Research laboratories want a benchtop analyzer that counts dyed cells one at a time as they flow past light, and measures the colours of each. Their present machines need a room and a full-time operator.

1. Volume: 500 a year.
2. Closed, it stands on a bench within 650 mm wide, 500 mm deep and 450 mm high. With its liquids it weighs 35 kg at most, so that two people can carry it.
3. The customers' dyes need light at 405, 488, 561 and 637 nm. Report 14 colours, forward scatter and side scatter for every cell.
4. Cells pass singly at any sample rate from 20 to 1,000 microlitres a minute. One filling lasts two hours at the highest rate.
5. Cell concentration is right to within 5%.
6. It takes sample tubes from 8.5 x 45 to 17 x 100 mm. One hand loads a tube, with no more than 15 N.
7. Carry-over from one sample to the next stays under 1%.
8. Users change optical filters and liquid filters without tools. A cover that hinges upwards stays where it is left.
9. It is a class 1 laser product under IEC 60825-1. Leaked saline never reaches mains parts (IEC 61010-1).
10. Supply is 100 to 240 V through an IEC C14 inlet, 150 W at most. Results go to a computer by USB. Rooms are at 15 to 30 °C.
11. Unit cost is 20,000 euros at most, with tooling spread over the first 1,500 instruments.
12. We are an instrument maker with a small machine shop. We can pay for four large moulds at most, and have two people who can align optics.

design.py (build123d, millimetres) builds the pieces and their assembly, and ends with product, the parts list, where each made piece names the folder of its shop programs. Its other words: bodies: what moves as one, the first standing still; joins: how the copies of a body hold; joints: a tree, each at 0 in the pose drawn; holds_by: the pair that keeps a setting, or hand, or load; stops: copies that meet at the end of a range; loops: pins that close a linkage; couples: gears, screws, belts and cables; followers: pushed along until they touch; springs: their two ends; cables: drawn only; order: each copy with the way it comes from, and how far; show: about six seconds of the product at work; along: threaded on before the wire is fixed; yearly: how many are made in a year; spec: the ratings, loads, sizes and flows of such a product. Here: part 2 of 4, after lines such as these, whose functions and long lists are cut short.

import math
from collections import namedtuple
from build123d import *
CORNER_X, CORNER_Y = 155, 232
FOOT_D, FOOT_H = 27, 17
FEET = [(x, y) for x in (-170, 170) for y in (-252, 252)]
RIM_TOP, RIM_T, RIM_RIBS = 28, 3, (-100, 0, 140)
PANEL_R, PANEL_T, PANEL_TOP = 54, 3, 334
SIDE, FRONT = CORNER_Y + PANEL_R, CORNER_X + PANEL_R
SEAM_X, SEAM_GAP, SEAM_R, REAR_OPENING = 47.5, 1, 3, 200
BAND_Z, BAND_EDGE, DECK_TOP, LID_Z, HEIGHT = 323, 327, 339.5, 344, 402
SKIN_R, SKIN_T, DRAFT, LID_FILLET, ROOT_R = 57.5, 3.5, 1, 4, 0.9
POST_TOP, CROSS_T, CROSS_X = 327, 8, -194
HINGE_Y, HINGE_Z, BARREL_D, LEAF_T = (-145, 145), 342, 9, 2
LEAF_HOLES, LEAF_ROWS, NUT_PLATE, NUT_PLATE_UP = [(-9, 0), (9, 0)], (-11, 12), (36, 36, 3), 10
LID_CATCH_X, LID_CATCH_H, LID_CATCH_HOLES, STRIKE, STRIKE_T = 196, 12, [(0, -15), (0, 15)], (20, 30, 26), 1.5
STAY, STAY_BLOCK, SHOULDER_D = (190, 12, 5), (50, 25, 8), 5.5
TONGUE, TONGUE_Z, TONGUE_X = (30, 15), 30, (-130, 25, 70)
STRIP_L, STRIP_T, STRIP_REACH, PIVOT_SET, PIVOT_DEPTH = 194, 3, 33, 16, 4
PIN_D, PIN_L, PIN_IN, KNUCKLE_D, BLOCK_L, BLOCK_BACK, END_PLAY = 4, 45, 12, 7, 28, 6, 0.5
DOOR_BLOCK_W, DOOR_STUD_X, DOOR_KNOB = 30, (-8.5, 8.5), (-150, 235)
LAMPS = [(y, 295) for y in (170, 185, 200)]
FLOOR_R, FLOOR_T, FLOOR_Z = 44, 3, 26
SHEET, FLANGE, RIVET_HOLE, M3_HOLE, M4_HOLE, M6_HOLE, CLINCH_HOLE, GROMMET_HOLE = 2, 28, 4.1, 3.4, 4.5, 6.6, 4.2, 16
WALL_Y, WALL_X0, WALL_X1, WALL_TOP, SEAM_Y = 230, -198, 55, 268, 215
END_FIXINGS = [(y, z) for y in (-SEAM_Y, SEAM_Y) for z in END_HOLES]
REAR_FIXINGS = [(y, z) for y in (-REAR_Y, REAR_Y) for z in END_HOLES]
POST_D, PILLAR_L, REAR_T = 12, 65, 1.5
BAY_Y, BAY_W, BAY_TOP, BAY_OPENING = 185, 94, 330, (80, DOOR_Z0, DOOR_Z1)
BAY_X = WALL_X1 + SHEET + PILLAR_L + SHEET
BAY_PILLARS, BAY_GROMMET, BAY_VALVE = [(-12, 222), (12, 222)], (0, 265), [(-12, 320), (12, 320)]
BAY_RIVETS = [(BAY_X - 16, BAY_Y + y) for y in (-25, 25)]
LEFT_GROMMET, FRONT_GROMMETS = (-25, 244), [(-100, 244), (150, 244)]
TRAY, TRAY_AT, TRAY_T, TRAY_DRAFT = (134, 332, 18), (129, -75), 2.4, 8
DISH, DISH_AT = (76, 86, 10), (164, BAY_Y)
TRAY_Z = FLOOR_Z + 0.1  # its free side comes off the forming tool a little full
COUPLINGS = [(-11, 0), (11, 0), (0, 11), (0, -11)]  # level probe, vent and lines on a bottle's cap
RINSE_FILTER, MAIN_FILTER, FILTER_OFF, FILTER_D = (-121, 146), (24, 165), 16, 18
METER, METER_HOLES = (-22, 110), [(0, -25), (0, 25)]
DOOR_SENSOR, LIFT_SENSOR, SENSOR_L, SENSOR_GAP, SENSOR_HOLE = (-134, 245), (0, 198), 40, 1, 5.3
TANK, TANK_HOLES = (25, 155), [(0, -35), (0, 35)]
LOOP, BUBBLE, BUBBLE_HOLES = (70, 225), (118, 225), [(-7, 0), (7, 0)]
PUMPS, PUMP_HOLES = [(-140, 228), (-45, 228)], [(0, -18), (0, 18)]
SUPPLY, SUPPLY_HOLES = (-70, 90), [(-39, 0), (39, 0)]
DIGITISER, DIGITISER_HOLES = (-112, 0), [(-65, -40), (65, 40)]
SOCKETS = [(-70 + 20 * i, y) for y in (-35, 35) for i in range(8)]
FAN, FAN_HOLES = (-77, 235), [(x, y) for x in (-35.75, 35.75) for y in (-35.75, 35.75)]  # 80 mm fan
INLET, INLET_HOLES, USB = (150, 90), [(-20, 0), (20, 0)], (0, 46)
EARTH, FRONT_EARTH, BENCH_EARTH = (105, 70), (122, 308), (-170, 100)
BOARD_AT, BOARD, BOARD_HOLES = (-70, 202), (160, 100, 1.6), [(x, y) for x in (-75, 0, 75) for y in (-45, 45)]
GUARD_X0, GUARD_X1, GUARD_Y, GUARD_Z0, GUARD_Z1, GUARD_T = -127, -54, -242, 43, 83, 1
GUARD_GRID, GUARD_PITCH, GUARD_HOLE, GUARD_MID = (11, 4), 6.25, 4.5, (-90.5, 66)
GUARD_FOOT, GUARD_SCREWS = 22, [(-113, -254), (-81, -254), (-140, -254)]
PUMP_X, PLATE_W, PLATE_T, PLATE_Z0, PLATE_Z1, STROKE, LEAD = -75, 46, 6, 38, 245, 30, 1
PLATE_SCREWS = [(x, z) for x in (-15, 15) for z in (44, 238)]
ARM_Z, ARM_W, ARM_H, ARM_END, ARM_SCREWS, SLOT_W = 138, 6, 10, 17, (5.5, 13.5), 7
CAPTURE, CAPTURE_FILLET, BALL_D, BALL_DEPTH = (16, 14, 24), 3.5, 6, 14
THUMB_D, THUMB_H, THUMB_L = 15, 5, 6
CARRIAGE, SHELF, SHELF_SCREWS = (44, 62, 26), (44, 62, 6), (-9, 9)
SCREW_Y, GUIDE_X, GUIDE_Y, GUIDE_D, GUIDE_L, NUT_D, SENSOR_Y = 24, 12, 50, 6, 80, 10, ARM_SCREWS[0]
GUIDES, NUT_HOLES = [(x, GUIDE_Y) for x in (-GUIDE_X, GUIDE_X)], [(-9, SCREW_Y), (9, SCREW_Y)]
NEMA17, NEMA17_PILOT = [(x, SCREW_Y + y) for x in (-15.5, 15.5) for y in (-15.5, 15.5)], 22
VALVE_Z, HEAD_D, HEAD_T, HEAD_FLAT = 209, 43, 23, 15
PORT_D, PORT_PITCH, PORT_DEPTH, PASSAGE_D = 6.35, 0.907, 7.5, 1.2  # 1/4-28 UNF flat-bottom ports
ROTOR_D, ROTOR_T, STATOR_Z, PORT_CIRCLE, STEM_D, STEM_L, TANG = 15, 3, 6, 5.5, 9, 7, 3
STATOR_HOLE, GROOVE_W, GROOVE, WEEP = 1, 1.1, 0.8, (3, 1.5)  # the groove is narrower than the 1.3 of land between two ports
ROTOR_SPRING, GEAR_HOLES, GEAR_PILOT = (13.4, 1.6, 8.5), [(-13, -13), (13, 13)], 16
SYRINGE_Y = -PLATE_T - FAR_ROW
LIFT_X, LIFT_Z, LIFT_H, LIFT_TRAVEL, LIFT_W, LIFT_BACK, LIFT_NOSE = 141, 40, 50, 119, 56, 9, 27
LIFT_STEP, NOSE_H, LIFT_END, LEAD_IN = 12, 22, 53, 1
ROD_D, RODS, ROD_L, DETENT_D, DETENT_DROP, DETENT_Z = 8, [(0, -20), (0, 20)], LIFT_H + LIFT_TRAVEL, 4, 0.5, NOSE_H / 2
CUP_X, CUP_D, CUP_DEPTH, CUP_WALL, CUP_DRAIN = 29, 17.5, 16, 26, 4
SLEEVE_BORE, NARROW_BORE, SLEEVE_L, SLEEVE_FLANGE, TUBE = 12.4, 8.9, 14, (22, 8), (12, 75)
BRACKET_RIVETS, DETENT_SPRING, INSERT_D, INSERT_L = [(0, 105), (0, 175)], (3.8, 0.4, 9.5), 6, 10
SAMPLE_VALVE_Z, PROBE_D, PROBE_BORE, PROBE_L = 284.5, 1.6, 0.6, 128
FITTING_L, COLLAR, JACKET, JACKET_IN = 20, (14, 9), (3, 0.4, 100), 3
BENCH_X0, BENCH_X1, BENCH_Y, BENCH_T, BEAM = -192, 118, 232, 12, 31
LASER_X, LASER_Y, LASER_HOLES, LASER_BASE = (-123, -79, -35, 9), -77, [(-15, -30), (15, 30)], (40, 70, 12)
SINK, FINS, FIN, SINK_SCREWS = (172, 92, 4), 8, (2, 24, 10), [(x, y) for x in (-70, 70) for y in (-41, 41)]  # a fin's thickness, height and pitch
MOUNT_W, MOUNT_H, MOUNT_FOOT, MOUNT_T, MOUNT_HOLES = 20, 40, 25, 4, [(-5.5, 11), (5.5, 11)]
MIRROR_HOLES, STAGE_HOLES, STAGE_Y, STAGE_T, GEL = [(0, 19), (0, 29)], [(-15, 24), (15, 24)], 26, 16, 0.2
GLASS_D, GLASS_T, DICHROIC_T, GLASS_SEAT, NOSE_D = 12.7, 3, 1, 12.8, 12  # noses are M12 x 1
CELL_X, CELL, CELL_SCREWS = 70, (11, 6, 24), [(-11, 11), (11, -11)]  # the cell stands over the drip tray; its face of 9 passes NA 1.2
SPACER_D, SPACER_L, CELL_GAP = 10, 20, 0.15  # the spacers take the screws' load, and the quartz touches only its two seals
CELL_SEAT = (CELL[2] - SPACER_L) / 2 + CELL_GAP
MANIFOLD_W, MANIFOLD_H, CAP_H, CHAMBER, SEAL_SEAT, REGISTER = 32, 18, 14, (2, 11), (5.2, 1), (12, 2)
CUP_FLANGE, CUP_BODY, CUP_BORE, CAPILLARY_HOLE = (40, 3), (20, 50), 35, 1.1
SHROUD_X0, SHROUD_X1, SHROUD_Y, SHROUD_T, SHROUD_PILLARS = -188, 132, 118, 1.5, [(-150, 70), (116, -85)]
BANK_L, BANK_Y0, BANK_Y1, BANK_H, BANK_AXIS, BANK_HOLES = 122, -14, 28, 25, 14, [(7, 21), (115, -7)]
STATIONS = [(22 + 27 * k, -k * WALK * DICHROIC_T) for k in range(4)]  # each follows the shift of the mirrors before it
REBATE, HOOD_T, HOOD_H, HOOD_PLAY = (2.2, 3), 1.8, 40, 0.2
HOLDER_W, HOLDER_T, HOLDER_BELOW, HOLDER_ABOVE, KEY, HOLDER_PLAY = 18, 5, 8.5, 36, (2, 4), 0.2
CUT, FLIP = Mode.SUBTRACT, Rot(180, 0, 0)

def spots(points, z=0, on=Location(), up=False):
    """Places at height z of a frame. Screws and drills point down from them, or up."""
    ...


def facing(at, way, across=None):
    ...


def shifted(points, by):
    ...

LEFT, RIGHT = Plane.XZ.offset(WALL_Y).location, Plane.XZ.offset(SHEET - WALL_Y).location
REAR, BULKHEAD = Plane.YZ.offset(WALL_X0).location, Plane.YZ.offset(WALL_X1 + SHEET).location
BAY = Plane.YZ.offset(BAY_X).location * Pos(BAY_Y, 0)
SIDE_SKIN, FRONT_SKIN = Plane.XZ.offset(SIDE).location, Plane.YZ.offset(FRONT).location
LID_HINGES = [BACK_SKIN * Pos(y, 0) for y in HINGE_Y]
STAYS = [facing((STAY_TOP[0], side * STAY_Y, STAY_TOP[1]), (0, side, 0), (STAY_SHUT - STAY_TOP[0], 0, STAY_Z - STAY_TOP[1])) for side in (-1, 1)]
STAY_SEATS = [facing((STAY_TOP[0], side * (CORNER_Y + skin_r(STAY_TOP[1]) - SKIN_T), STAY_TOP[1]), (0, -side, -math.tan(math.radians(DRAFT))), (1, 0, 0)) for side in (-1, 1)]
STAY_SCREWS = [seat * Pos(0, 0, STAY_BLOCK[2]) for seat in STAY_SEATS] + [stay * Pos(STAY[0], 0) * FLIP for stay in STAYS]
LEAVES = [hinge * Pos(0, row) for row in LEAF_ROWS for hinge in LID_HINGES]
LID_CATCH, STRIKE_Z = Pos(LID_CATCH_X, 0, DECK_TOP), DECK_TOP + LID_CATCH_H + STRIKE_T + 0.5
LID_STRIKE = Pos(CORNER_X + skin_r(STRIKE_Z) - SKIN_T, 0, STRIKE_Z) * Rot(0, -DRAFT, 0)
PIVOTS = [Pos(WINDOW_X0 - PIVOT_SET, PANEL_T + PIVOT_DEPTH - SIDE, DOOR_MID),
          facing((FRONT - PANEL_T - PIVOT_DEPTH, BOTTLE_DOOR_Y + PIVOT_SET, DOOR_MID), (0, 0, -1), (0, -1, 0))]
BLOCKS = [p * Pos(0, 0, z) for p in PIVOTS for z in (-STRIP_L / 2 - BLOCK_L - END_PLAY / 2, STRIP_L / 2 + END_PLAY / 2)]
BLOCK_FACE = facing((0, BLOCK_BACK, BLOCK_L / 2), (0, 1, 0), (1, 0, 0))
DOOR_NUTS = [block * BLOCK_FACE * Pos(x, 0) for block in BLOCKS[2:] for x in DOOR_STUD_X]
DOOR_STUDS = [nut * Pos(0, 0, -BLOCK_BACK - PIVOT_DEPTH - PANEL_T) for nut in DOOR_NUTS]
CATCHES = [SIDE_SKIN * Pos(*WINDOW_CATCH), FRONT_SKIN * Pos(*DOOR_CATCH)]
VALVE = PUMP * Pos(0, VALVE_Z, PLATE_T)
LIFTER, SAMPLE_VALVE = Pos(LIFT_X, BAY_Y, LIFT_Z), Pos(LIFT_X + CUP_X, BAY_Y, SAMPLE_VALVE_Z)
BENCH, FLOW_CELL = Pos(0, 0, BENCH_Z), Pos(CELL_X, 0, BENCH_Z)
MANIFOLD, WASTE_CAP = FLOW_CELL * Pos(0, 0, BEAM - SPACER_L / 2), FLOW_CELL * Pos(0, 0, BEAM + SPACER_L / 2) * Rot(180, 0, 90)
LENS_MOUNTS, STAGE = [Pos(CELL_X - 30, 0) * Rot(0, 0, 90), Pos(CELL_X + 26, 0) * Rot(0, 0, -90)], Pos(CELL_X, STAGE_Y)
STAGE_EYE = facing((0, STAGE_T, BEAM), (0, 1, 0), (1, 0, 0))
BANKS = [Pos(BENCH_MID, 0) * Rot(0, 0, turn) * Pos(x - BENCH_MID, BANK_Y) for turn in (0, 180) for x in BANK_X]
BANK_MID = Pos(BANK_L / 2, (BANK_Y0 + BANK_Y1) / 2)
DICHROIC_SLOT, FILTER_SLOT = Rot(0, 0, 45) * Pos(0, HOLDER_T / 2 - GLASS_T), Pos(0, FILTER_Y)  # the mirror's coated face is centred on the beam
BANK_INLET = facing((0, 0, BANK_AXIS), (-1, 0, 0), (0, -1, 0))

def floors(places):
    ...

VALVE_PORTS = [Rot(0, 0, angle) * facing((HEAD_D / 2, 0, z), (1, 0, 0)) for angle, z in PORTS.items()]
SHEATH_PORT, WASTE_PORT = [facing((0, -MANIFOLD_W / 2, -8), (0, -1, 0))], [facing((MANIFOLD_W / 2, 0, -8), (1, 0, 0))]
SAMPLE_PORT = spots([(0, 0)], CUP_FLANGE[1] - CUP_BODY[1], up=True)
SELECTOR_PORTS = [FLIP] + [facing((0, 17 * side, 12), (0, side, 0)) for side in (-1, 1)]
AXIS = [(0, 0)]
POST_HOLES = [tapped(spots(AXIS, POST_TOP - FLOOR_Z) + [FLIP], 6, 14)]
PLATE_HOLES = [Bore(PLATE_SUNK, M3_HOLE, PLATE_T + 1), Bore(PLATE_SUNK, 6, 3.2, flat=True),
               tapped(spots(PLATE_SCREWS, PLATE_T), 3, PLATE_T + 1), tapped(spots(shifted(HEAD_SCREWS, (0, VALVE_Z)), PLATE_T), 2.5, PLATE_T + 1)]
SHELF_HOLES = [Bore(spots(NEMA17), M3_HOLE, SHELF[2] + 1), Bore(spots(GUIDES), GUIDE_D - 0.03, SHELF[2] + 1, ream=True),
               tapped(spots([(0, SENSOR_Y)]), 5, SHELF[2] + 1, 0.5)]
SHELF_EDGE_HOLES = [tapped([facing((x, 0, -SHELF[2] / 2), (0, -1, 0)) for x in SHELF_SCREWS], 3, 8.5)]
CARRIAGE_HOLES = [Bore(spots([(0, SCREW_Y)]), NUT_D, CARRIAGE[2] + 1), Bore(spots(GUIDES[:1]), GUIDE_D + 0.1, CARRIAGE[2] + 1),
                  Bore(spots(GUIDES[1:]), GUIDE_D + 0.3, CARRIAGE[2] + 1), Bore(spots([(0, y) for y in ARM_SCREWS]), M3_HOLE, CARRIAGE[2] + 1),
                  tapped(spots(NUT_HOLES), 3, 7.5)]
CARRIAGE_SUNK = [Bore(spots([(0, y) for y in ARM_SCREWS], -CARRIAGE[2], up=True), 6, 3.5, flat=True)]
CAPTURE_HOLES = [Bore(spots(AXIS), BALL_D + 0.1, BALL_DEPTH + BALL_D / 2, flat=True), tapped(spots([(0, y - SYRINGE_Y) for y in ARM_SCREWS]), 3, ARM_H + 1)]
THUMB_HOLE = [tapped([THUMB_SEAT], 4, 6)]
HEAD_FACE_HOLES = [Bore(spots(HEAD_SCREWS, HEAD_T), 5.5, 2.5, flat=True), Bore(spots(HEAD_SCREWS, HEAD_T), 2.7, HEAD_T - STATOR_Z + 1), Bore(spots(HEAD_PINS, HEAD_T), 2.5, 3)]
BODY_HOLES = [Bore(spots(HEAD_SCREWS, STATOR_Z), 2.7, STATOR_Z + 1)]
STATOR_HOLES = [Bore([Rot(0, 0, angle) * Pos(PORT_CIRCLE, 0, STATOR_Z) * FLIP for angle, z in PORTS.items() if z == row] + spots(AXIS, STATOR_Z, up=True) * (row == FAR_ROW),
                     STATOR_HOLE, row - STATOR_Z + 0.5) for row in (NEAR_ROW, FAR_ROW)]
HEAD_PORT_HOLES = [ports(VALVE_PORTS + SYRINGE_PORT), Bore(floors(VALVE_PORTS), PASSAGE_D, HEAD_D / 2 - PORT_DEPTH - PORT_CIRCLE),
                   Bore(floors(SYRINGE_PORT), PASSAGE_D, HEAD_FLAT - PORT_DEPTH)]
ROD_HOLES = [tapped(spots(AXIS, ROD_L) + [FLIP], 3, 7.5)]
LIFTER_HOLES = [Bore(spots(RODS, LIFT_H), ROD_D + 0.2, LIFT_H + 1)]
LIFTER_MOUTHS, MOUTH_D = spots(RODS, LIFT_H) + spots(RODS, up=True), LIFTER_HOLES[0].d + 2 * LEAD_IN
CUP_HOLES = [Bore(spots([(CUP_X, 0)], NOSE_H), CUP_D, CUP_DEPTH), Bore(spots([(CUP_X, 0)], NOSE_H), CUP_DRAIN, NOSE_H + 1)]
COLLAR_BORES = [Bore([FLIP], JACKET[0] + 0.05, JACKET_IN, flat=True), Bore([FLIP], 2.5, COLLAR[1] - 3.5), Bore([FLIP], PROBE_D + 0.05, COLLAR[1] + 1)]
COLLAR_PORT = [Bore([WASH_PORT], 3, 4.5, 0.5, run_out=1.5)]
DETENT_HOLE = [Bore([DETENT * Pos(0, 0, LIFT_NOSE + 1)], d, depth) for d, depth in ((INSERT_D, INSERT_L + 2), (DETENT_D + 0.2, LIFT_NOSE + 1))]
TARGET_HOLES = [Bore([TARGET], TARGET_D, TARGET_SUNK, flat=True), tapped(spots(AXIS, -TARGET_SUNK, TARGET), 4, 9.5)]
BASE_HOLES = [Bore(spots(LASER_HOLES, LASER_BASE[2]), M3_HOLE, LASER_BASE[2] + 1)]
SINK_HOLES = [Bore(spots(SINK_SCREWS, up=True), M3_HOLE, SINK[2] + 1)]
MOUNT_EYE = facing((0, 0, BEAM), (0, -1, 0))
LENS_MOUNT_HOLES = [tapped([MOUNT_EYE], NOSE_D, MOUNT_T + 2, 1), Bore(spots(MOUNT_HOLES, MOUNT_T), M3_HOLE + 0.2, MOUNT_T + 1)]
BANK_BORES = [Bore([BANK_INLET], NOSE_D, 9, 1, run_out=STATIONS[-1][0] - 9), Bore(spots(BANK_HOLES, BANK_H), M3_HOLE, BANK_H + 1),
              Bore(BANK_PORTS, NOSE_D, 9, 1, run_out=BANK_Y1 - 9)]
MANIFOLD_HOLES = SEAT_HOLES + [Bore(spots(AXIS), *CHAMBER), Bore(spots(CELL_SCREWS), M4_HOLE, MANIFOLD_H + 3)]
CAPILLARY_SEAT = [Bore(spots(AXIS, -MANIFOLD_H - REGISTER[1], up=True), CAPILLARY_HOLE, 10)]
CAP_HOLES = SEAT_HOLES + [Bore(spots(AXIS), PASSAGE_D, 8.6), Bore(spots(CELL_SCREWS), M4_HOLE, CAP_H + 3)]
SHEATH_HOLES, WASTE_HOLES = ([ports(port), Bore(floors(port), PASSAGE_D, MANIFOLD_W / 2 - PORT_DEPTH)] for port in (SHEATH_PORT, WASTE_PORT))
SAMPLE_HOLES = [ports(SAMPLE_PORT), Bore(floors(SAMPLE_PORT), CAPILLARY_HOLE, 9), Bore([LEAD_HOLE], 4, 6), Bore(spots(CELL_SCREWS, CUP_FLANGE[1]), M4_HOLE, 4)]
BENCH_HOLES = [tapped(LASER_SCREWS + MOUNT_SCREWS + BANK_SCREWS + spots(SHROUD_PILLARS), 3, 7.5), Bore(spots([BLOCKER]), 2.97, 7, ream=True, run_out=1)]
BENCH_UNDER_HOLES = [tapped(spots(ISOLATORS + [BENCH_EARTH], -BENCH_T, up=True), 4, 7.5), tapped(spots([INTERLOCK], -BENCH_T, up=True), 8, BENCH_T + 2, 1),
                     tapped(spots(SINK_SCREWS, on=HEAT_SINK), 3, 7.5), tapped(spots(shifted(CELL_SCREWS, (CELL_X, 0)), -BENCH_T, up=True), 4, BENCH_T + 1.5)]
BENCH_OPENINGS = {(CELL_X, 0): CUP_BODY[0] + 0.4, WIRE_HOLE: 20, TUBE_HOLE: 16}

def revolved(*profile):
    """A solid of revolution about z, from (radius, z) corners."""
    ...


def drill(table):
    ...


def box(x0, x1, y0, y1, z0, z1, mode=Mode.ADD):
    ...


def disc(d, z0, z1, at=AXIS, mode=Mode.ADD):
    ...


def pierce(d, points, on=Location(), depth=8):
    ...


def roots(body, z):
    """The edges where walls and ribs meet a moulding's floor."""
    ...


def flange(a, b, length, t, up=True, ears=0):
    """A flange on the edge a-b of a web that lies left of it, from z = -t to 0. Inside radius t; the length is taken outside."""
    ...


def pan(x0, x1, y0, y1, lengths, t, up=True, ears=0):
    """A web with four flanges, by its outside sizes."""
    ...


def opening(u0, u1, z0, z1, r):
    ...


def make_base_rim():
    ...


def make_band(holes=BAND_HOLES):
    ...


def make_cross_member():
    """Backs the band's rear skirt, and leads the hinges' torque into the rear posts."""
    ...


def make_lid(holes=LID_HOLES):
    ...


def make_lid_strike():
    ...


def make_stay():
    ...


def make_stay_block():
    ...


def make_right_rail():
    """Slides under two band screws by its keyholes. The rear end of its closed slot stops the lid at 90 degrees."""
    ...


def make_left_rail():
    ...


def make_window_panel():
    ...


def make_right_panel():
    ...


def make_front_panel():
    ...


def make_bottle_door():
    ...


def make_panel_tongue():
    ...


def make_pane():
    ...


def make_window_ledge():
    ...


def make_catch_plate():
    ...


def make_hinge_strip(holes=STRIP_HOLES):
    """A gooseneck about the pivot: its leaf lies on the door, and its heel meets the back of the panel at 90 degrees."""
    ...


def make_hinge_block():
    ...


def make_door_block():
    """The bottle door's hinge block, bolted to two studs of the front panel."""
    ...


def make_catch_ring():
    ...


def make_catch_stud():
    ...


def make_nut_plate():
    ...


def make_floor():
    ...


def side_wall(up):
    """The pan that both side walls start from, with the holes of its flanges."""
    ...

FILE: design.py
LEFT_SCREWS = [RINSE_FILTER] + shifted(TANK_HOLES, TANK) + shifted(METER_HOLES, METER) + shifted(PLATE_SCREWS, (PUMP_X, 0))
BULKHEAD_SCREWS = [MAIN_FILTER, LOOP] + shifted(BUBBLE_HOLES, BUBBLE)
PUMP_SCREWS = [p for pump in PUMPS for p in shifted(PUMP_HOLES, pump)]
FAN_SCREWS, INLET_SCREWS = shifted(FAN_HOLES, FAN), shifted(INLET_HOLES, INLET)

def make_left_wall():
    with BuildPart() as wall:
        add(side_wall(up=False))
        extrude(opening(PUMP_X - PLATE_W / 2 + 0.5, PUMP_X + PLATE_W / 2 - 0.5, PLATE_Z0 + 12, PLATE_Z1 - 14, 1), -SHEET, mode=CUT)
        pierce(M3_HOLE, LEFT_SCREWS)
        pierce(SENSOR_HOLE, [DOOR_SENSOR])
        pierce(GROMMET_HOLE, [LEFT_GROMMET])
    return wall.part


def make_right_wall():
    with BuildPart() as wall:
        add(side_wall(up=True))
        pierce(M3_HOLE, shifted(SUPPLY_HOLES, SUPPLY))
        pierce(CLINCH_HOLE, shifted(BOARD_HOLES, BOARD_AT))
    return wall.part


def make_bulkhead():
    with BuildPart() as wall:
        with BuildSketch():
            add(opening(-WALL_Y, WALL_Y, FLOOR_Z, WALL_TOP, 3))
        extrude(amount=-SHEET)
        pierce(RIVET_HOLE, END_FIXINGS)
        pierce(M3_HOLE, PUMP_SCREWS + BULKHEAD_SCREWS)
        pierce(CLINCH_HOLE, shifted(BAY_PILLARS, (BAY_Y, 0)))
        pierce(GROMMET_HOLE, FRONT_GROMMETS)
    return wall.part


def make_rear_panel():
    """Comes straight out between the side panels, the rim and the band."""
    with BuildPart() as panel:
        with BuildSketch():
            add(opening(2 - REAR_OPENING, REAR_OPENING - 2, RIM_TOP + 1, BAND_Z - 2, 3))
            with Locations(FAN):  # air inlet: the fan blows along the fins of the lasers' heat sink
                for y in range(-32, 33, 8):
                    with Locations((0, y)):
                        SlotOverall(2 * round(math.sqrt(38 ** 2 - y ** 2)), 5, mode=CUT)
            with Locations((105, 190), (105, 235)):  # air outlet, beyond the controller and the supply
                with GridLocations(10, 0, 12, 1):
                    SlotOverall(36, 5, rotation=90, mode=CUT)
            with Locations(INLET):
                RectangleRounded(28, 48, 2, mode=CUT)
            with Locations(USB):
                RectangleRounded(18, 16, 2, mode=CUT)
        extrude(amount=-REAR_T)
        pierce(M3_HOLE, REAR_FIXINGS)
        pierce(M4_HOLE, FAN_SCREWS)
        pierce(CLINCH_HOLE, INLET_SCREWS)
        pierce(4, [EARTH])
    return panel.part


def make_sample_bay():
    x, low, depth = BAY_W / 2 - 2 * SHEET, FLOOR_Z + 2 * SHEET, CORNER_X + FLOOR_R - BAY_X + SHEET
    with BuildPart() as bay:
        box(-x, x, low, BAY_TOP, -SHEET, 0)
        add(flange((x, low), (x, BAY_TOP), depth, SHEET))
        add(flange((-x, BAY_TOP), (-x, low), depth, SHEET))
        add(flange((-x, low), (x, low), FLANGE, SHEET, up=False))
        pierce(RIVET_HOLE, [(y - BAY_Y, x - BAY_X) for x, y in BAY_RIVETS], Plane.XZ.offset(-FLOOR_Z).location)
        pierce(RIVET_HOLE, BRACKET_RIVETS)
        pierce(M3_HOLE, BAY_PILLARS + BAY_VALVE)
        pierce(GROMMET_HOLE, [BAY_GROMMET])
        pierce(SENSOR_HOLE, [LIFT_SENSOR])
    return bay.part


def make_post():
    with BuildPart() as post:
        disc(POST_D, 0, POST_TOP - FLOOR_Z)
        drill(POST_HOLES)
    return post.part

def tray_body(size, inset, beyond=0):
    less = inset - beyond * math.tan(math.radians(TRAY_DRAFT))
    with BuildPart() as body:
        with BuildSketch(Plane.XY.offset(size[2] + beyond)):
            RectangleRounded(size[0] - 2 * less, size[1] - 2 * less, 16 - less)
        extrude(amount=inset - size[2] - beyond, taper=TRAY_DRAFT)
        fillet(body.faces().sort_by(Axis.Z)[0].edges(), 5 - inset)
    return body.part


def make_drip_tray(size=TRAY):
    with BuildPart() as tray:
        add(tray_body(size, 0))
        add(tray_body(size, TRAY_T), mode=CUT)
    return tray.part


def make_drip_dish():
    """The floor of the sample bay. It holds 35 mL, and is wiped with the lifter up."""
    return make_drip_tray(DISH)


# Syringe pump
def make_guard():
    t = GUARD_T
    low, high = GUARD_Z0 + 2 * t, GUARD_Z1 - 2 * t
    with BuildPart() as guard:
        with BuildSketch():
            with Locations((GUARD_X0, low)):
                Rectangle(GUARD_X1 - GUARD_X0, high - low, align=Align.MIN)
            with Locations(GUARD_MID):
                with GridLocations(GUARD_PITCH, GUARD_PITCH, *GUARD_GRID):
                    Circle(GUARD_HOLE / 2, mode=CUT)
        extrude(amount=-t)
        add(flange((GUARD_X0, low), (GUARD_X1, low), GUARD_FOOT, t))
        add(flange((PUMP_X - PLATE_W / 2 - 2, high), (GUARD_X0, high), -WALL_Y - GUARD_Y - 1, t, up=False))
        box(GUARD_SCREWS[2][0] - 7, GUARD_X0, GUARD_Z0, GUARD_Z0 + t, 5, GUARD_FOOT - t)
        pierce(M3_HOLE, [(x, GUARD_Y - y) for x, y in GUARD_SCREWS], Plane.XZ.offset(-GUARD_Z0).location)
    return guard.part


def plate_slot():
    with BuildSketch() as slot:
        with Locations((0, ARM_Z - (ARM_H + STROKE) / 2)):
            RectangleRounded(SLOT_W, ARM_H + STROKE + 4, 2.6)
    return slot.sketch


def make_pump_plate():
    with BuildPart() as plate:
        with BuildSketch():
            add(opening(-PLATE_W / 2, PLATE_W / 2, PLATE_Z0, PLATE_Z1, 2))
            add(plate_slot(), mode=CUT)
        extrude(amount=PLATE_T)
        pierce(GEAR_PILOT, [(0, VALVE_Z)])
        drill(PLATE_HOLES)
    return plate.part


def make_pump_shelf():
    """The guide rods stand behind the motor, with 1.5 diameters or more from their centres to any edge or hole."""
    with BuildPart() as shelf:
        with BuildSketch():
            add(opening(-SHELF[0] / 2, SHELF[0] / 2, 0, SHELF[1], 1))
        extrude(amount=-SHELF[2])
        pierce(NEMA17_PILOT, [(0, SCREW_Y)])
        drill(SHELF_HOLES + SHELF_EDGE_HOLES)
    return shelf.part


def make_carriage():
    with BuildPart() as carriage:
        with BuildSketch():
            add(opening(-CARRIAGE[0] / 2, CARRIAGE[0] / 2, 0.5, CARRIAGE[1] + 0.5, 2))
        extrude(amount=-CARRIAGE[2])
        drill(CARRIAGE_HOLES + CARRIAGE_SUNK)
    return carriage.part


def make_capture_block():
    with BuildPart() as block:
        with BuildSketch() as plan:
            Rectangle(*CAPTURE[:2])
            Rectangle(ARM_W, ARM_END - SYRINGE_Y, align=(Align.CENTER, Align.MIN))
            fillet([v for v in plan.vertices() if (abs(v.X), v.Y) == (ARM_W / 2, CAPTURE[1] / 2)], CAPTURE_FILLET)
        extrude(amount=-CAPTURE[2])
        box(-CAPTURE[0], CAPTURE[0], CAPTURE[1] / 2, SHELF[1], -CAPTURE[2], -ARM_H, CUT)
        fillet(block.edges().filter_by(Axis.Z).group_by(Axis.Y)[0], 1)
        drill(CAPTURE_HOLES + THUMB_HOLE)
    return block.part


def make_thumbscrew():
    """M4, with a knurled head. The origin is its tip."""
    r, neck = THUMB_D / 2, THUMB_L - 1.5
    return revolved((0, 0), (1.5, 0), (2, 0.5), (2, neck), (1.5, neck), (1.5, THUMB_L), (r, THUMB_L), (r, THUMB_L + THUMB_H - 0.5), (r - 0.5, THUMB_L + THUMB_H), (0, THUMB_L + THUMB_H))


def valve_outline():
    with BuildSketch() as plan:
        Circle(HEAD_D / 2)
        with Locations((0, -HEAD_FLAT)):
            Rectangle(HEAD_D, HEAD_D, align=(Align.CENTER, Align.MAX), mode=CUT)
    return plan.sketch


def make_valve_head():
    """Its whole flat back is the stator's sealing face, which is finished after the ports are drilled, and polished on a lap."""
    with BuildPart() as head:
        extrude(Pos(0, 0, STATOR_Z) * valve_outline(), HEAD_T - STATOR_Z)
        drill(HEAD_FACE_HOLES + STATOR_HOLES + HEAD_PORT_HOLES)
    return head.part


def weep_slot():
    return opening(-WEEP[0] / 2, WEEP[0] / 2, -HEAD_FLAT - 3, 3 - ROTOR_D / 2, 1.4)


def make_valve_body():
    """Centres the rotor behind the head. Whatever passes the seal weeps out below, clear of the motor."""
    with BuildPart() as body:
        extrude(valve_outline(), STATOR_Z)
        disc(ROTOR_D, 0, STATOR_Z, mode=CUT)
        extrude(Pos(0, 0, STATOR_Z) * weep_slot(), -WEEP[1], mode=CUT)
        drill(BODY_HOLES)
    return body.part


def rotor_groove():
    with BuildSketch() as groove:
        with Locations((-PORT_CIRCLE / 2, 0)):
            SlotCenterToCenter(PORT_CIRCLE, GROOVE_W)
    return groove.sketch


def make_rotor():
    """The origin is its sealing face, which is polished on a lap."""
    end = -ROTOR_T - STEM_L
    with BuildPart() as rotor:
        disc(ROTOR_D - 0.2, -ROTOR_T, 0)
        disc(STEM_D, end, -ROTOR_T)
        extrude(rotor_groove(), -GROOVE, mode=CUT)
        box(-TANG / 2, TANG / 2, -STEM_D, STEM_D, end, -ROTOR_T - 1, CUT)
    return rotor.part


def coil(outer, wire, length):
    return revolved((outer / 2 - wire, 0), (outer / 2, 0), (outer / 2, length), (outer / 2 - wire, length))


def make_rotor_spring():  # drawn by its envelope
    return coil(*ROTOR_SPRING)


# Tube lifter
def make_lifter_bracket():
    x, low, high = LIFT_W / 2, LIFT_Z + SHEET, LIFT_Z + ROD_L - SHEET
    with BuildPart() as bracket:
        box(-x, x, low, high, -SHEET, 0)
        add(flange((-x, low), (x, low), FLANGE, SHEET))
        add(flange((x, high), (-x, high), FLANGE, SHEET))
        pierce(RIVET_HOLE, BRACKET_RIVETS)
        pierce(SENSOR_HOLE, [LIFT_SENSOR])
        for z in (low, high):
            pierce(M3_HOLE, [(y, LIFT_X - BAY_X - SHEET) for _, y in RODS], Plane.XZ.offset(-z).location)
    return bracket.part


def make_plain_rod():
    with BuildPart() as rod:
        disc(ROD_D, 0, ROD_L)
        chamfer(rod.edges().filter_by(GeomType.CIRCLE), 0.5)
        drill(ROD_HOLES)
    return rod.part


def make_lifter_rod():
    with BuildPart() as rod:
        add(make_plain_rod())
        with Locations((0, 0, DETENT_Z), (0, 0, DETENT_Z + LIFT_TRAVEL)):
            Torus((ROD_D + DETENT_D) / 2 - DETENT_DROP, DETENT_D / 2, mode=CUT)
    return rod.part


def make_lifter():
    """The detent's screw runs in a brass insert, and only backs the spring."""
    with BuildPart() as lifter:
        with BuildSketch() as plan:
            add(opening(-LIFT_BACK, LIFT_NOSE, -LIFT_W / 2, LIFT_W / 2, 3))
            with Locations((LIFT_END / 2, 0)):
                SlotOverall(LIFT_END, CUP_WALL)
            fillet([v for v in plan.vertices() if abs(v.X - LIFT_NOSE) + abs(abs(v.Y) - CUP_WALL / 2) < 0.01], 6.5)
        extrude(amount=LIFT_H)
        box(LIFT_STEP, LIFT_END, -LIFT_W, LIFT_W, NOSE_H, LIFT_H, CUT)  # a long guide behind a low cup
        drill(LIFTER_HOLES + CUP_HOLES + DETENT_HOLE + TARGET_HOLES)
        with Locations(*LIFTER_MOUTHS):
            add(revolved((0, 0), (MOUTH_D / 2, 0), (0, -MOUTH_D / 2)), mode=CUT)
    return lifter.part


def make_tube_sleeve(bore=SLEEVE_BORE):
    """Centres the usual 12 x 75 tube under the probe. It is lifted out for wider ones."""
    with BuildPart() as sleeve:
        disc(SLEEVE_FLANGE[0], 0, SLEEVE_FLANGE[1])
        disc(CUP_D - 0.3, -SLEEVE_L, 0)
        Hole(bore / 2)
    return sleeve.part


def make_narrow_sleeve():
    """Takes the other's place for tubes of 8.5, and is kept on top of the lifter's bracket."""
    return make_tube_sleeve(NARROW_BORE)


def make_detent_spring():  # drawn by its envelope
    return coil(*DETENT_SPRING)


def make_probe():
    return coil(PROBE_D, (PROBE_D - PROBE_BORE) / 2, PROBE_L)


def make_probe_sleeve():
    """The waste pump draws rinse from the probe's tip up through it, which washes the probe's outside and leaves no drop."""
    return coil(*JACKET)


def make_wash_collar():
    with BuildPart() as collar:
        disc(COLLAR[0], 0, COLLAR[1])
        drill(COLLAR_BORES + COLLAR_PORT)
    return collar.part


# Optics
def make_optical_plate():
    with BuildPart() as plate:
        with BuildSketch() as plan:
            with Locations((BENCH_X0, 0)):
                Rectangle(BENCH_X1 - BENCH_X0, 2 * BENCH_Y, align=(Align.MIN, Align.CENTER))
                Rectangle(SHROUD_X1 + 4 - BENCH_X0, 2 * SHROUD_Y + 12, align=(Align.MIN, Align.CENTER))
            fillet(plan.vertices(), 8)
        extrude(amount=-BENCH_T)
        for at, d in BENCH_OPENINGS.items():
            pierce(d, [at], depth=BENCH_T)
        drill(BENCH_HOLES + BENCH_UNDER_HOLES)
    return plate.part


COLLIMATORS = [BENCH * bank * BANK_INLET for bank in BANKS]
FIBRE_X = [((p * Pos(0, 0, 8)).position.X, math.copysign(1, p.position.Y)) for p in COLLIMATORS]  # place and side


def make_shroud():
    t = SHROUD_T
    with BuildPart() as shroud:
        add(pan(SHROUD_X0, SHROUD_X1, -SHROUD_Y, SHROUD_Y, [PILLAR_L + t] * 4, t, up=False, ears=t - 0.2))
        pierce(M3_HOLE, SHROUD_PILLARS)
        for x, side in FIBRE_X:  # notches, so that it lifts off the fibres
            with BuildSketch(Plane.XZ):
                with Locations((x, -PILLAR_L - t)):
                    SlotOverall(2 * BANK_AXIS + 6, 5, rotation=90)
            extrude(amount=-side * 2 * SHROUD_Y, mode=CUT)
    return shroud.part


def make_laser_base():
    with BuildPart() as base:
        Box(*LASER_BASE, align=(Align.CENTER, Align.CENTER, Align.MIN))
        drill(BASE_HOLES)
    return base.part


def make_heat_sink():
    """Lies on paste under the optical plate, below the four lasers and in line with the fan."""
    thick, high, pitch = FIN
    with BuildPart() as sink:
        with BuildSketch(Plane.YZ) as section:
            Rectangle(*SINK[1:], align=(Align.CENTER, Align.MIN))
            with GridLocations(pitch, 0, FINS, 1):
                Rectangle(thick, SINK[2] + high, align=(Align.CENTER, Align.MIN))
            fillet(section.vertices().filter_by_position(Axis.Y, 1, 100), 0.8)
        extrude(amount=SINK[0] / 2, both=True)
        drill(SINK_HOLES)
    return sink.part


def make_lens_mount():
    with BuildPart() as angle:
        with BuildSketch(Plane.YZ):
            Rectangle(MOUNT_T, MOUNT_H, align=Align.MIN)
            Rectangle(MOUNT_FOOT, MOUNT_T, align=Align.MIN)
        extrude(amount=MOUNT_W / 2, both=True)
        drill(LENS_MOUNT_HOLES)
    return angle.part


def cell_pocket(turn=0):
    with BuildSketch() as pocket:
        RectangleRounded(CELL[0] + 0.2, CELL[1] + 0.2, 1.6, rotation=turn)
    return pocket.sketch


def cell_block(height, turn=0):
    with BuildPart() as block:
        with BuildSketch():
            RectangleRounded(MANIFOLD_W, MANIFOLD_W, 3)
        extrude(amount=-height)
        extrude(cell_pocket(turn), -CELL_SEAT, mode=CUT)
    return block.part


def make_sheath_manifold():
    with BuildPart() as manifold:
        add(cell_block(MANIFOLD_H))
        disc(REGISTER[0] - 0.1, -MANIFOLD_H - REGISTER[1], -MANIFOLD_H)
        drill(MANIFOLD_HOLES + CAPILLARY_SEAT + SHEATH_HOLES)
    return manifold.part


def make_waste_cap():
    with BuildPart() as cap:
        add(cell_block(CAP_H, 90))
        drill(CAP_HOLES + WASTE_HOLES)
    return cap.part


def make_sample_manifold():
    top = CUP_FLANGE[1]
    with BuildPart() as manifold:
        disc(CUP_FLANGE[0], 0, top)
        disc(CUP_BODY[0], top - CUP_BODY[1], 0)
        disc(REGISTER[0], top - CUP_BORE, top, mode=CUT)
        drill(SAMPLE_HOLES)
    return manifold.part


def holder_slot(key=0):
    with BuildSketch() as slot:
        with Locations((key / 2, 0)):
            SlotCenterToCenter(HOLDER_W - 1 + key, HOLDER_T + HOLDER_PLAY)
    return slot.sketch


BANK_SLOTS = [Pos(x, y, BANK_H) * slot for x, y in STATIONS for slot in (DICHROIC_SLOT, FILTER_SLOT)]
SLOT_DEPTH = BANK_H - BANK_AXIS + HOLDER_BELOW


def bank_outline(inset):
    with BuildSketch() as plan:
        RectangleRounded(BANK_L - 2 * inset, BANK_Y1 - BANK_Y0 - 2 * inset, 5 - inset)
    return plan.sketch


def hood_body(wall):
    with BuildPart() as body:
        extrude(bank_outline(HOOD_PLAY + wall), HOOD_H - wall, taper=DRAFT)
        fillet(body.faces().sort_by(Axis.Z)[-1].edges(), 3 - wall)
    return body.part


def make_bank_hood():
    """Stands in the bank's rebate, and keeps room light from its slots. It is lifted off to change a filter."""
    with BuildPart() as hood:
        add(hood_body(0))
        add(hood_body(HOOD_T), mode=CUT)
    return hood.part


def make_filter_bank():
    with BuildPart() as bank:
        box(0, BANK_L, BANK_Y0, BANK_Y1, 0, BANK_H - REBATE[1])
        extrude(BANK_MID * bank_outline(REBATE[0]), BANK_H)
        drill(BANK_BORES)
        for place in BANK_SLOTS:
            extrude(place * holder_slot(), -SLOT_DEPTH, mode=CUT)
            extrude(place * holder_slot(KEY[0]), -KEY[1] - 0.5, mode=CUT)
    return bank.part

def make_filter_holder():
    """The lug on one edge lets it drop home one way only. The origin is the optical axis."""
    x, lug = HOLDER_W / 2, BANK_H - BANK_AXIS - KEY[1]
    with BuildPart() as holder:
        with BuildSketch(Plane.XY.offset(HOLDER_T)):
            Polygon((3 - x, -HOLDER_BELOW), (x - 3, -HOLDER_BELOW), (x, 3 - HOLDER_BELOW), (x, lug), (x + KEY[0], lug), (x + KEY[0], HOLDER_ABOVE),
                    (-x, HOLDER_ABOVE), (-x, 3 - HOLDER_BELOW), align=None)
        extrude(amount=-HOLDER_T, taper=DRAFT)
        with BuildSketch(Plane.XY.offset(HOLDER_T)) as recess:
            add(opening(1.8 - x, x - 1.8, 0, HOLDER_ABOVE - 1.8, 2))
            add(opening(0, x + KEY[0] - 1.8, lug + 1.8, HOLDER_ABOVE - 1.8, 2))
            Circle(GLASS_SEAT / 2 + 1.8, mode=CUT)
            fillet(recess.vertices().filter_by_position(Axis.Y, -1, lug + 1.9).filter_by(lambda v: abs(v.X) > 5), 0.8)
        extrude(amount=-GLASS_T, mode=CUT)
        fillet(roots(holder, HOLDER_T - GLASS_T), 0.5)
        disc(GLASS_SEAT, HOLDER_T - GLASS_T, HOLDER_T, mode=CUT)
        pierce(11, AXIS)
    return holder.part


def make_controller():
    with BuildPart() as board:
        with BuildSketch():
            Rectangle(*BOARD[:2])
        extrude(amount=BOARD[2])
        pierce(3.2, BOARD_HOLES)
    return board.part


# Standard parts
def cap_screw(d, length):
    head = {2.5: 4.5, 3: 5.5, 4: 7}[d]
    with BuildPart() as screw:
        add(revolved((0, -length), (d / 2, -length), (d / 2, 0), (head / 2, 0), (head / 2, d), (0, d)))
        with BuildSketch(Plane.XY.offset(d)):
            RegularPolygon(0.4 * d, 6, major_radius=False)
        extrude(amount=-d / 2, mode=CUT)
    return screw.part


def button_screw(d, length):
    head, high = {3: (5.7, 1.65), 4: (7.6, 2.2), 6: (10.5, 3.3)}[d]
    return revolved((0, -length), (d / 2, -length), (d / 2, 0), (head / 2, 0), (head / 2, high / 4), (d / 2, high), (0, high))


def rivet(grip):
    return revolved((0, 2.4), (2, 1.9), (3.5, 0), (2, 0), (2, -grip), (3.5, -grip), (2, -grip - 1.9), (0, -grip - 2.4))


def stack(*steps, bore=0):
    """Coaxial cylinders, each (diameter, z0, z1)."""
    with BuildPart() as body:
        for step in steps:
            disc(*step)
        if bore:
            Hole(bore / 2)
    return body.part


def hexagon(across, high, bore, depth, stud=0):
    with BuildPart() as body:
        with BuildSketch():
            RegularPolygon(across / 2, 6, major_radius=False)
        extrude(amount=high)
        disc(bore, high - depth, high, mode=CUT)
        if stud:
            disc(bore, -stud, 0)
    return body.part


def make_lock_nut():
    with BuildPart() as nut:
        add(hexagon(7, 3.2, 4, 3.2))
        add(coil(6.6, 1.3, 5))
    return nut.part


# Bought units, by their outsides
def case(length, width, high, holes, *bosses):
    """A box that stands on z = 0 on tapped holes, with bosses (diameter, z0, z1, places)."""
    with BuildPart() as unit:
        box(-length / 2, length / 2, -width / 2, width / 2, 0, high)
        for boss in bosses:
            disc(*boss)
        disc(3, 0, 7, holes, CUT)
    return unit.part


def make_foot():
    return revolved((0, 0), (FOOT_D / 2 - 3, 0), (FOOT_D / 2 - 1, 2), (FOOT_D / 2, FOOT_H), (3, FOOT_H), (3, FOOT_H + 20), (0, FOOT_H + 20))


def make_hinge_leaf(moving):
    axis, knuckle = Pos(0, 0, BARREL_D / 2 + 0.2) * Rot(0, 90, 0), 8
    with BuildPart() as leaf:
        if moving:
            box(-12.5, 12.5, 5.4, 16, 0, LEAF_T)
            box(-knuckle, knuckle, 0, 16, 0, LEAF_T)
            add(axis * stack((BARREL_D, -knuckle, knuckle)))
            add(axis * stack((4.1, -knuckle, knuckle)), mode=CUT)
        else:
            box(-15, 15, -15, 0, 0, LEAF_T)
            add(axis * stack((BARREL_D, -15, 15)))
            add(axis * stack((18, -knuckle - 0.1, knuckle + 0.1)), mode=CUT)
            add(axis * stack((4, -15, 15)))
        pierce(M3_HOLE, shifted(LEAF_HOLES, (0, LEAF_ROWS[moving])))
    return leaf.part


def make_mirror_mount():
    """The mirror's plate tilts on a ball against two fine screws. The frame behind is an L, so that the other lasers' beams pass."""
    adjusters = [(9, BEAM + 9), (-9, BEAM - 9)]  # pitch, yaw
    with BuildPart() as mount:
        box(-12, 12, 0, 5, BEAM - 12, BEAM + 12)
        add(MOUNT_EYE * stack((GLASS_SEAT, -GLASS_T, 0), (11.5, -5, 0)), mode=CUT)
        box(-12, 12, 7, 15, 0, BEAM - 6)
        box(6, 12, 7, 15, 0, BEAM + 12)
        box(-7, 7, 15, 34, 0, MOUNT_T)
        with Locations(*[facing((x, 0, z), (0, 1, 0)) for x, z in adjusters]):
            add(stack((3, 5, 15), (6, 15, 17), (3, 17, 18), (7, 18, 23)))
        add(facing((9, 0, BEAM - 9), (0, 1, 0)) * stack((3, 5, 7)))
        pierce(M3_HOLE, MIRROR_HOLES)
    return mount.part


def make_lens_stage():
    """Two screws move the objective across and along the stream, and its ring focuses it and turns the row of fibres upright."""
    with BuildPart() as stage:
        box(-20, 20, 0, STAGE_T - 4, 0, BEAM + 20)
        box(-20, 20, 0, 30, 0, MOUNT_T)
        add(STAGE_EYE * stack((28, -4, 0)))
        with Locations(Pos(0, 6, BEAM), facing((0, 6, BEAM), (1, 0, 0))):
            add(stack((4, 20, 23), (9, 23, 29)))
        pierce(NOSE_D, AXIS, STAGE_EYE, STAGE_T)
        pierce(M3_HOLE, STAGE_HOLES)
    return stage.part


def make_fitting():
    """1/4-28 flat-bottom fitting for 1/16 inch tube. The origin is the face of its ferrule."""
    with BuildPart() as fitting:
        add(stack((5, 0, 2), (PORT_D, 2, 12), (9, 12, FITTING_L), bore=PROBE_D))
        with Locations((0, 0, 16)):
            with PolarLocations(4.8, 8):
                Cylinder(0.7, 8, mode=CUT)
    return fitting.part


def make_plunger():
    ball = ARM_Z - BALL_DEPTH - VALVE_Z + HEAD_FLAT
    with BuildPart() as plunger:
        disc(3, ball, -17.5)
        with Locations((0, 0, ball)):
            Sphere(BALL_D / 2)
    return plunger.part


def make_plunger_motor():
    with BuildPart() as motor:
        box(-21, 21, SCREW_Y - 21, SCREW_Y + 21, 0, 34)
        chamfer(motor.edges().filter_by(Axis.Z), 3)
        disc(NEMA17_PILOT - 0.1, -2, 0, [(0, SCREW_Y)])
        disc(6.1, -2, 20, [(0, SCREW_Y)], CUT)
        disc(3, 0, 5, NEMA17, CUT)
    return motor.part


def make_lead_nut():
    with BuildPart() as nut:
        box(-12.5, 12.5, SCREW_Y - 6, SCREW_Y + 6, 0, 4)
        disc(NUT_D - 0.1, -14, 0, [(0, SCREW_Y)])
        pierce(6, [(0, SCREW_Y)], depth=15)
        pierce(M3_HOLE, NUT_HOLES)
    return nut.part


def make_valve_motor():
    with BuildPart() as motor:
        box(-17.5, 17.5, -17.5, 17.5, -55, 0)
        disc(GEAR_PILOT - 0.1, 0, 1.5)
        disc(13.6, -5, 1.5, mode=CUT)
        disc(3, -8, 0, GEAR_HOLES, CUT)
    return motor.part


def make_valve_shaft():
    with BuildPart() as shaft:
        disc(13.5, -5, 0.5)
        box(0.05 - TANG / 2, TANG / 2 - 0.05, -3.5, 3.5, 0.5, 6)
    return shaft.part


def make_sample_valve():
    with BuildPart() as valve:
        disc(34, 0, 20)
        box(BAY_X - LIFT_X - CUP_X, 20, -20, 20, 20, 50)
        for place in SELECTOR_PORTS:
            add(place * stack((PORT_D, -PORT_DEPTH, 0)), mode=CUT)
        add(SAMPLE_VALVE.inverse() * BAY * Compound([Pos(*p) * stack((3, 0, 7)) for p in BAY_VALVE]), mode=CUT)
    return valve.part


def make_sample_tube():
    """The origin is the centre of its round bottom."""
    with BuildPart() as tube:
        for d, mode in ((TUBE[0], Mode.ADD), (TUBE[0] - 2, CUT)):
            Sphere(d / 2, mode=mode)
            disc(d, 0, TUBE[1] - TUBE[0] / 2, mode=mode)
    return tube.part


def make_sheath_filter():
    return Pos(0, 0, FILTER_OFF) * Rot(90, 0, 0) * stack((FILTER_D, -48, 48), (FILTER_D + 2, 36, 39), (6, -56, 56))


def make_filter_clip():
    with BuildPart() as clip:
        box(-5, 5, -6, 6, 0, FILTER_OFF)
        add(Pos(0, 0, FILTER_OFF) * Rot(90, 0, 0) * stack((FILTER_D + 2, -6, 6)))
        add(make_sheath_filter(), mode=CUT)
        box(0.8 - FILTER_D / 2, FILTER_D / 2 - 0.8, -7, 7, FILTER_OFF, 2 * FILTER_OFF, CUT)
        disc(3, 0, 6.6, mode=CUT)
    return clip.part


def make_buffer_tank():
    with BuildPart() as tank:
        add(case(20, 100, 10, TANK_HOLES))
        add(Pos(0, 0, 28) * Rot(90, 0, 0) * stack((40, -55, 55), (6, 0, 63)))
        with Locations(*spots([(x, 0) for x in (-12, 0, 12)], 28)):  # three ports in the cap
            add(Rot(-90, 0, 0) * stack((6, 0, 63)))
    return tank.part


def make_bottle(width, corner, high):
    with BuildPart() as bottle:
        with BuildSketch():
            RectangleRounded(width, width, corner)
        extrude(amount=high)
        fillet(bottle.edges().group_by(Axis.Z)[-1] + bottle.edges().group_by(Axis.Z)[0], 10)
        disc(42, high, high + 20)
        disc(10, high + 20, high + 32, COUPLINGS)
    return bottle.part


def make_fan():
    with BuildPart() as fan:
        box(-40, 40, -40, 40, 0, 25)
        disc(4.3, 0, 25, FAN_HOLES, CUT)
        disc(76, 0, 25, mode=CUT)
        disc(32, 0, 25)
        with Locations((0, 0, 12.5)):
            with PolarLocations(27, 7):
                Box(24, 18, 1.5, rotation=(40, 0, 0))
    return fan.part


def make_inlet():
    with BuildPart() as inlet:
        box(-25, 25, -28, 28, -3, 0)
        box(-13.6, 13.6, -23.5, 23.5, 0, 28)
        box(-12, 12, -21, -4.5, -3, 14, CUT)  # IEC 60320 C14
        box(-9, 9, 8, 20, -5, -3)  # rocker
        pierce(M3_HOLE, INLET_HOLES)
    return inlet.part


def make_earth_lug():
    with BuildPart() as lug:
        disc(9, 0, 1)
        box(0, 16, -2, 2, 0, 1)
        Hole(4.3 / 2)
    return lug.part


def make_digitiser():
    z = USB[1] - FLOOR_Z
    with BuildPart() as digitiser:
        add(case(170, 110, 40, DIGITISER_HOLES, (6, 40, 48, SOCKETS)))
        box(-88, -85, -6, 6, z - 5.5, z + 5.5)
        box(-88, -79, -4.2, 4.2, z - 3.9, z + 3.9, CUT)  # USB type B
    return digitiser.part


def make_laser():
    with BuildPart() as laser:
        box(-20, 20, -35, 35, 0, 38)
        add(facing((0, 35, BEAM - LASER_BASE[2]), (0, 1, 0)) * stack((14, 0, 16)))  # beam shaper
        disc(11, 12, 38, LASER_HOLES, CUT)
        pierce(M3_HOLE, LASER_HOLES, depth=12)
    return laser.part


def make_collimator():
    with BuildPart() as collimator:
        add(stack((NOSE_D, -7, 0), (14, 0, 16)))
        add(facing((0, 0, 8), (1, 0, 0)) * stack((6, 0, 10)))
    return collimator.part


def make_flow_cell():
    with BuildPart() as cell:
        Box(*CELL)
        chamfer(cell.edges().filter_by(Axis.Z), 1)
        Box(0.25, 0.25, CELL[2], mode=CUT)
    return cell.part


def make_transducer():
    with BuildPart() as crystal:
        box(-3.2, -0.2, -0.75, 0.75, -7, 7)
        disc(1.04, -7, 7, mode=CUT)
    return crystal.part


def at(place, x=0, y=0, z=0):
    return tuple(round(v, 2) for v in (place * Pos(x, y, z)).position)


FITTINGS = ([VALVE * p for p in floors(VALVE_PORTS)] + [SAMPLE_VALVE * p for p in floors(SELECTOR_PORTS)]
            + [MANIFOLD * floors(SHEATH_PORT)[0], WASTE_CAP * floors(WASTE_PORT)[0], FLOW_CELL * floors(SAMPLE_PORT)[0]])
GROMMETS = [LEFT * Pos(*LEFT_GROMMET), *spots(FRONT_GROMMETS, on=BULKHEAD), BAY * Pos(*BAY_GROMMET)]
DIAPHRAGM_PUMPS = spots(PUMPS, 0, BULKHEAD)
FOCUS, SCATTER = [BENCH * mount * MOUNT_EYE * Pos(0, 0, -MOUNT_T) * FLIP for mount in LENS_MOUNTS]
OBJECTIVE = BENCH * STAGE * STAGE_EYE
TRAY_FLOOR, CAPILLARY_Z = TRAY_Z + TRAY_T, CUP_FLANGE[1] - CUP_BODY[1] + PORT_DEPTH
UNION = facing((-127, -245, VALVE_Z + 2), (-1, 0, 0.15))
BALL_X = (ROD_D + DETENT_D) / 2 - DETENT_DROP
SEAL_Z = (CELL[2] + CELL_GAP + SEAL_SEAT[1]) / 2
TONGUES = ([SIDE_SKIN * Pos(x, TONGUE_Z, -PANEL_T) for x in TONGUE_X] + [Pos(0, 2 * (SIDE - PANEL_T), 0) * SIDE_SKIN * Pos(x, TONGUE_Z, 0) for x in TONGUE_X]
           + spots([(y, TONGUE_Z) for y in (-216, 216)], 2 * (PANEL_T - FRONT), FRONT_SKIN) + spots([(y, TONGUE_Z) for y in (-80, 80)], -PANEL_T, FRONT_SKIN))

if __name__ == "__main__":
    button, cap, long_cap, clinch = button_screw(3, 8), cap_screw(3, 10), cap_screw(3, 30), stack((4.2, -0.9, 0), (6.3, 0, 1.5), bore=3)
    pillar, glass, fitting, holder = hexagon(5.5, PILLAR_L, 3, 9, stud=6), stack((GLASS_D, 0, GLASS_T)), make_fitting(), make_filter_holder()
    assembly = Compound(children=[
        make_base_rim(),  # Base rim-1
        make_band(),  # Band-1
        make_lid(),  # Lid-1
        make_window_panel(),  # Window panel-1
        make_right_panel(),  # Right panel-1
        make_front_panel(),  # Front panel-1
        make_bottle_door(),  # Bottle door-1
        *(TONGUES * make_panel_tongue()),  # Panel tongue
        SIDE_SKIN * make_pane(),  # Pane-1
        SIDE_SKIN * Pos(0, 0, -PANEL_T) * make_window_ledge(),  # Window ledge-1
        CATCHES[1] * Pos(0, 0, -PANEL_T) * make_catch_plate(),  # Catch plate-1
        *(PIVOTS * make_hinge_strip()),  # Hinge strip
        *(BLOCKS[:2] * make_hinge_block()),  # Hinge block
        *(BLOCKS[2:] * make_door_block()),  # Door block
        *(DOOR_STUDS * stack((4, 0, 20))),  # Door stud
        *(DOOR_NUTS * make_lock_nut()),  # Door nut
        *([p * end * Pos(0, 0, STRIP_L / 2 - PIN_IN) for p in PIVOTS for end in (FLIP, Location())] * stack((PIN_D, 0, PIN_L))),  # Hinge pin
        *([p * BLOCK_FACE for p in BLOCKS] * stack((3, -4, 0))),  # Pin screw
        FRONT_SKIN * Pos(*DOOR_KNOB) * revolved((2, 0), (6, 0), (5, 8), (10, 9), (10, 11), (9, 12), (0, 12), (0, 7), (2, 7)),  # Door knob-1
        FRONT_SKIN * Pos(*DOOR_KNOB, -PANEL_T) * FLIP * button_screw(4, 8),  # Knob screw-1
        *(CATCHES * make_catch_ring()),  # Catch ring
        *(CATCHES * make_catch_stud()),  # Catch stud
        *([p * Pos(0, 0, -2 * PANEL_T) for p in CATCHES] * stack((10, 0, 3))),  # Magnet
        *(LID_HINGES * make_hinge_leaf(False)),  # Fixed leaf
        *(LID_HINGES * make_hinge_leaf(True)),  # Lid leaf
        *([p * Pos(0, 0, -SKIN_T - NUT_PLATE[2]) for p in LEAVES[2:]] * make_nut_plate()),  # Nut plate
        make_cross_member(),  # Cross member-1
        LID_CATCH * case(16, 44, LID_CATCH_H, LID_CATCH_HOLES),  # Lid catch-1
        *(spots(LID_CATCH_HOLES, -SKIN_T, LID_CATCH, up=True) * button),  # Catch screw
        LID_STRIKE * make_lid_strike(),  # Lid strike-1
        *([p for leaf in LEAVES for p in spots(LEAF_HOLES, LEAF_T, leaf)] * button_screw(3, 10)),  # Hinge screw
        Pos(0, 0, DECK_TOP + SHEET) * make_left_rail(),  # Left rail-1

        Pos(0, 0, DECK_TOP + SHEET) * make_right_rail(),  # Right rail-1
        *(STAYS * make_stay()),  # Stay
        *(STAY_SEATS * make_stay_block()),  # Stay block
        *(STAY_SCREWS * stack((4, -6, 0), (SHOULDER_D, 0, 6), (8.5, 6, 8.4))),  # Stay screw
        *(spots(LAMPS, -PANEL_T - 1, FRONT_SKIN) * stack((3, -4, 0), (5.8, 0, 1), (5, 1, 8.6))),  # Status lamp
        *(spots(FEET) * make_foot()),  # Foot
        *(spots(FEET, FLOOR_Z) * make_post()),  # Post
        *(spots(FEET, DECK_TOP + SHEET) * button_screw(6, 25)),  # Band screw
        Pos(0, 0, FLOOR_Z) * make_floor(),  # Floor-1
        LEFT * make_left_wall(),  # Left wall-1
        RIGHT * make_right_wall(),  # Right wall-1
        BULKHEAD * make_bulkhead(),  # Bulkhead-1
        REAR * make_rear_panel(),  # Rear panel-1
        BAY * make_sample_bay(),  # Sample bay-1
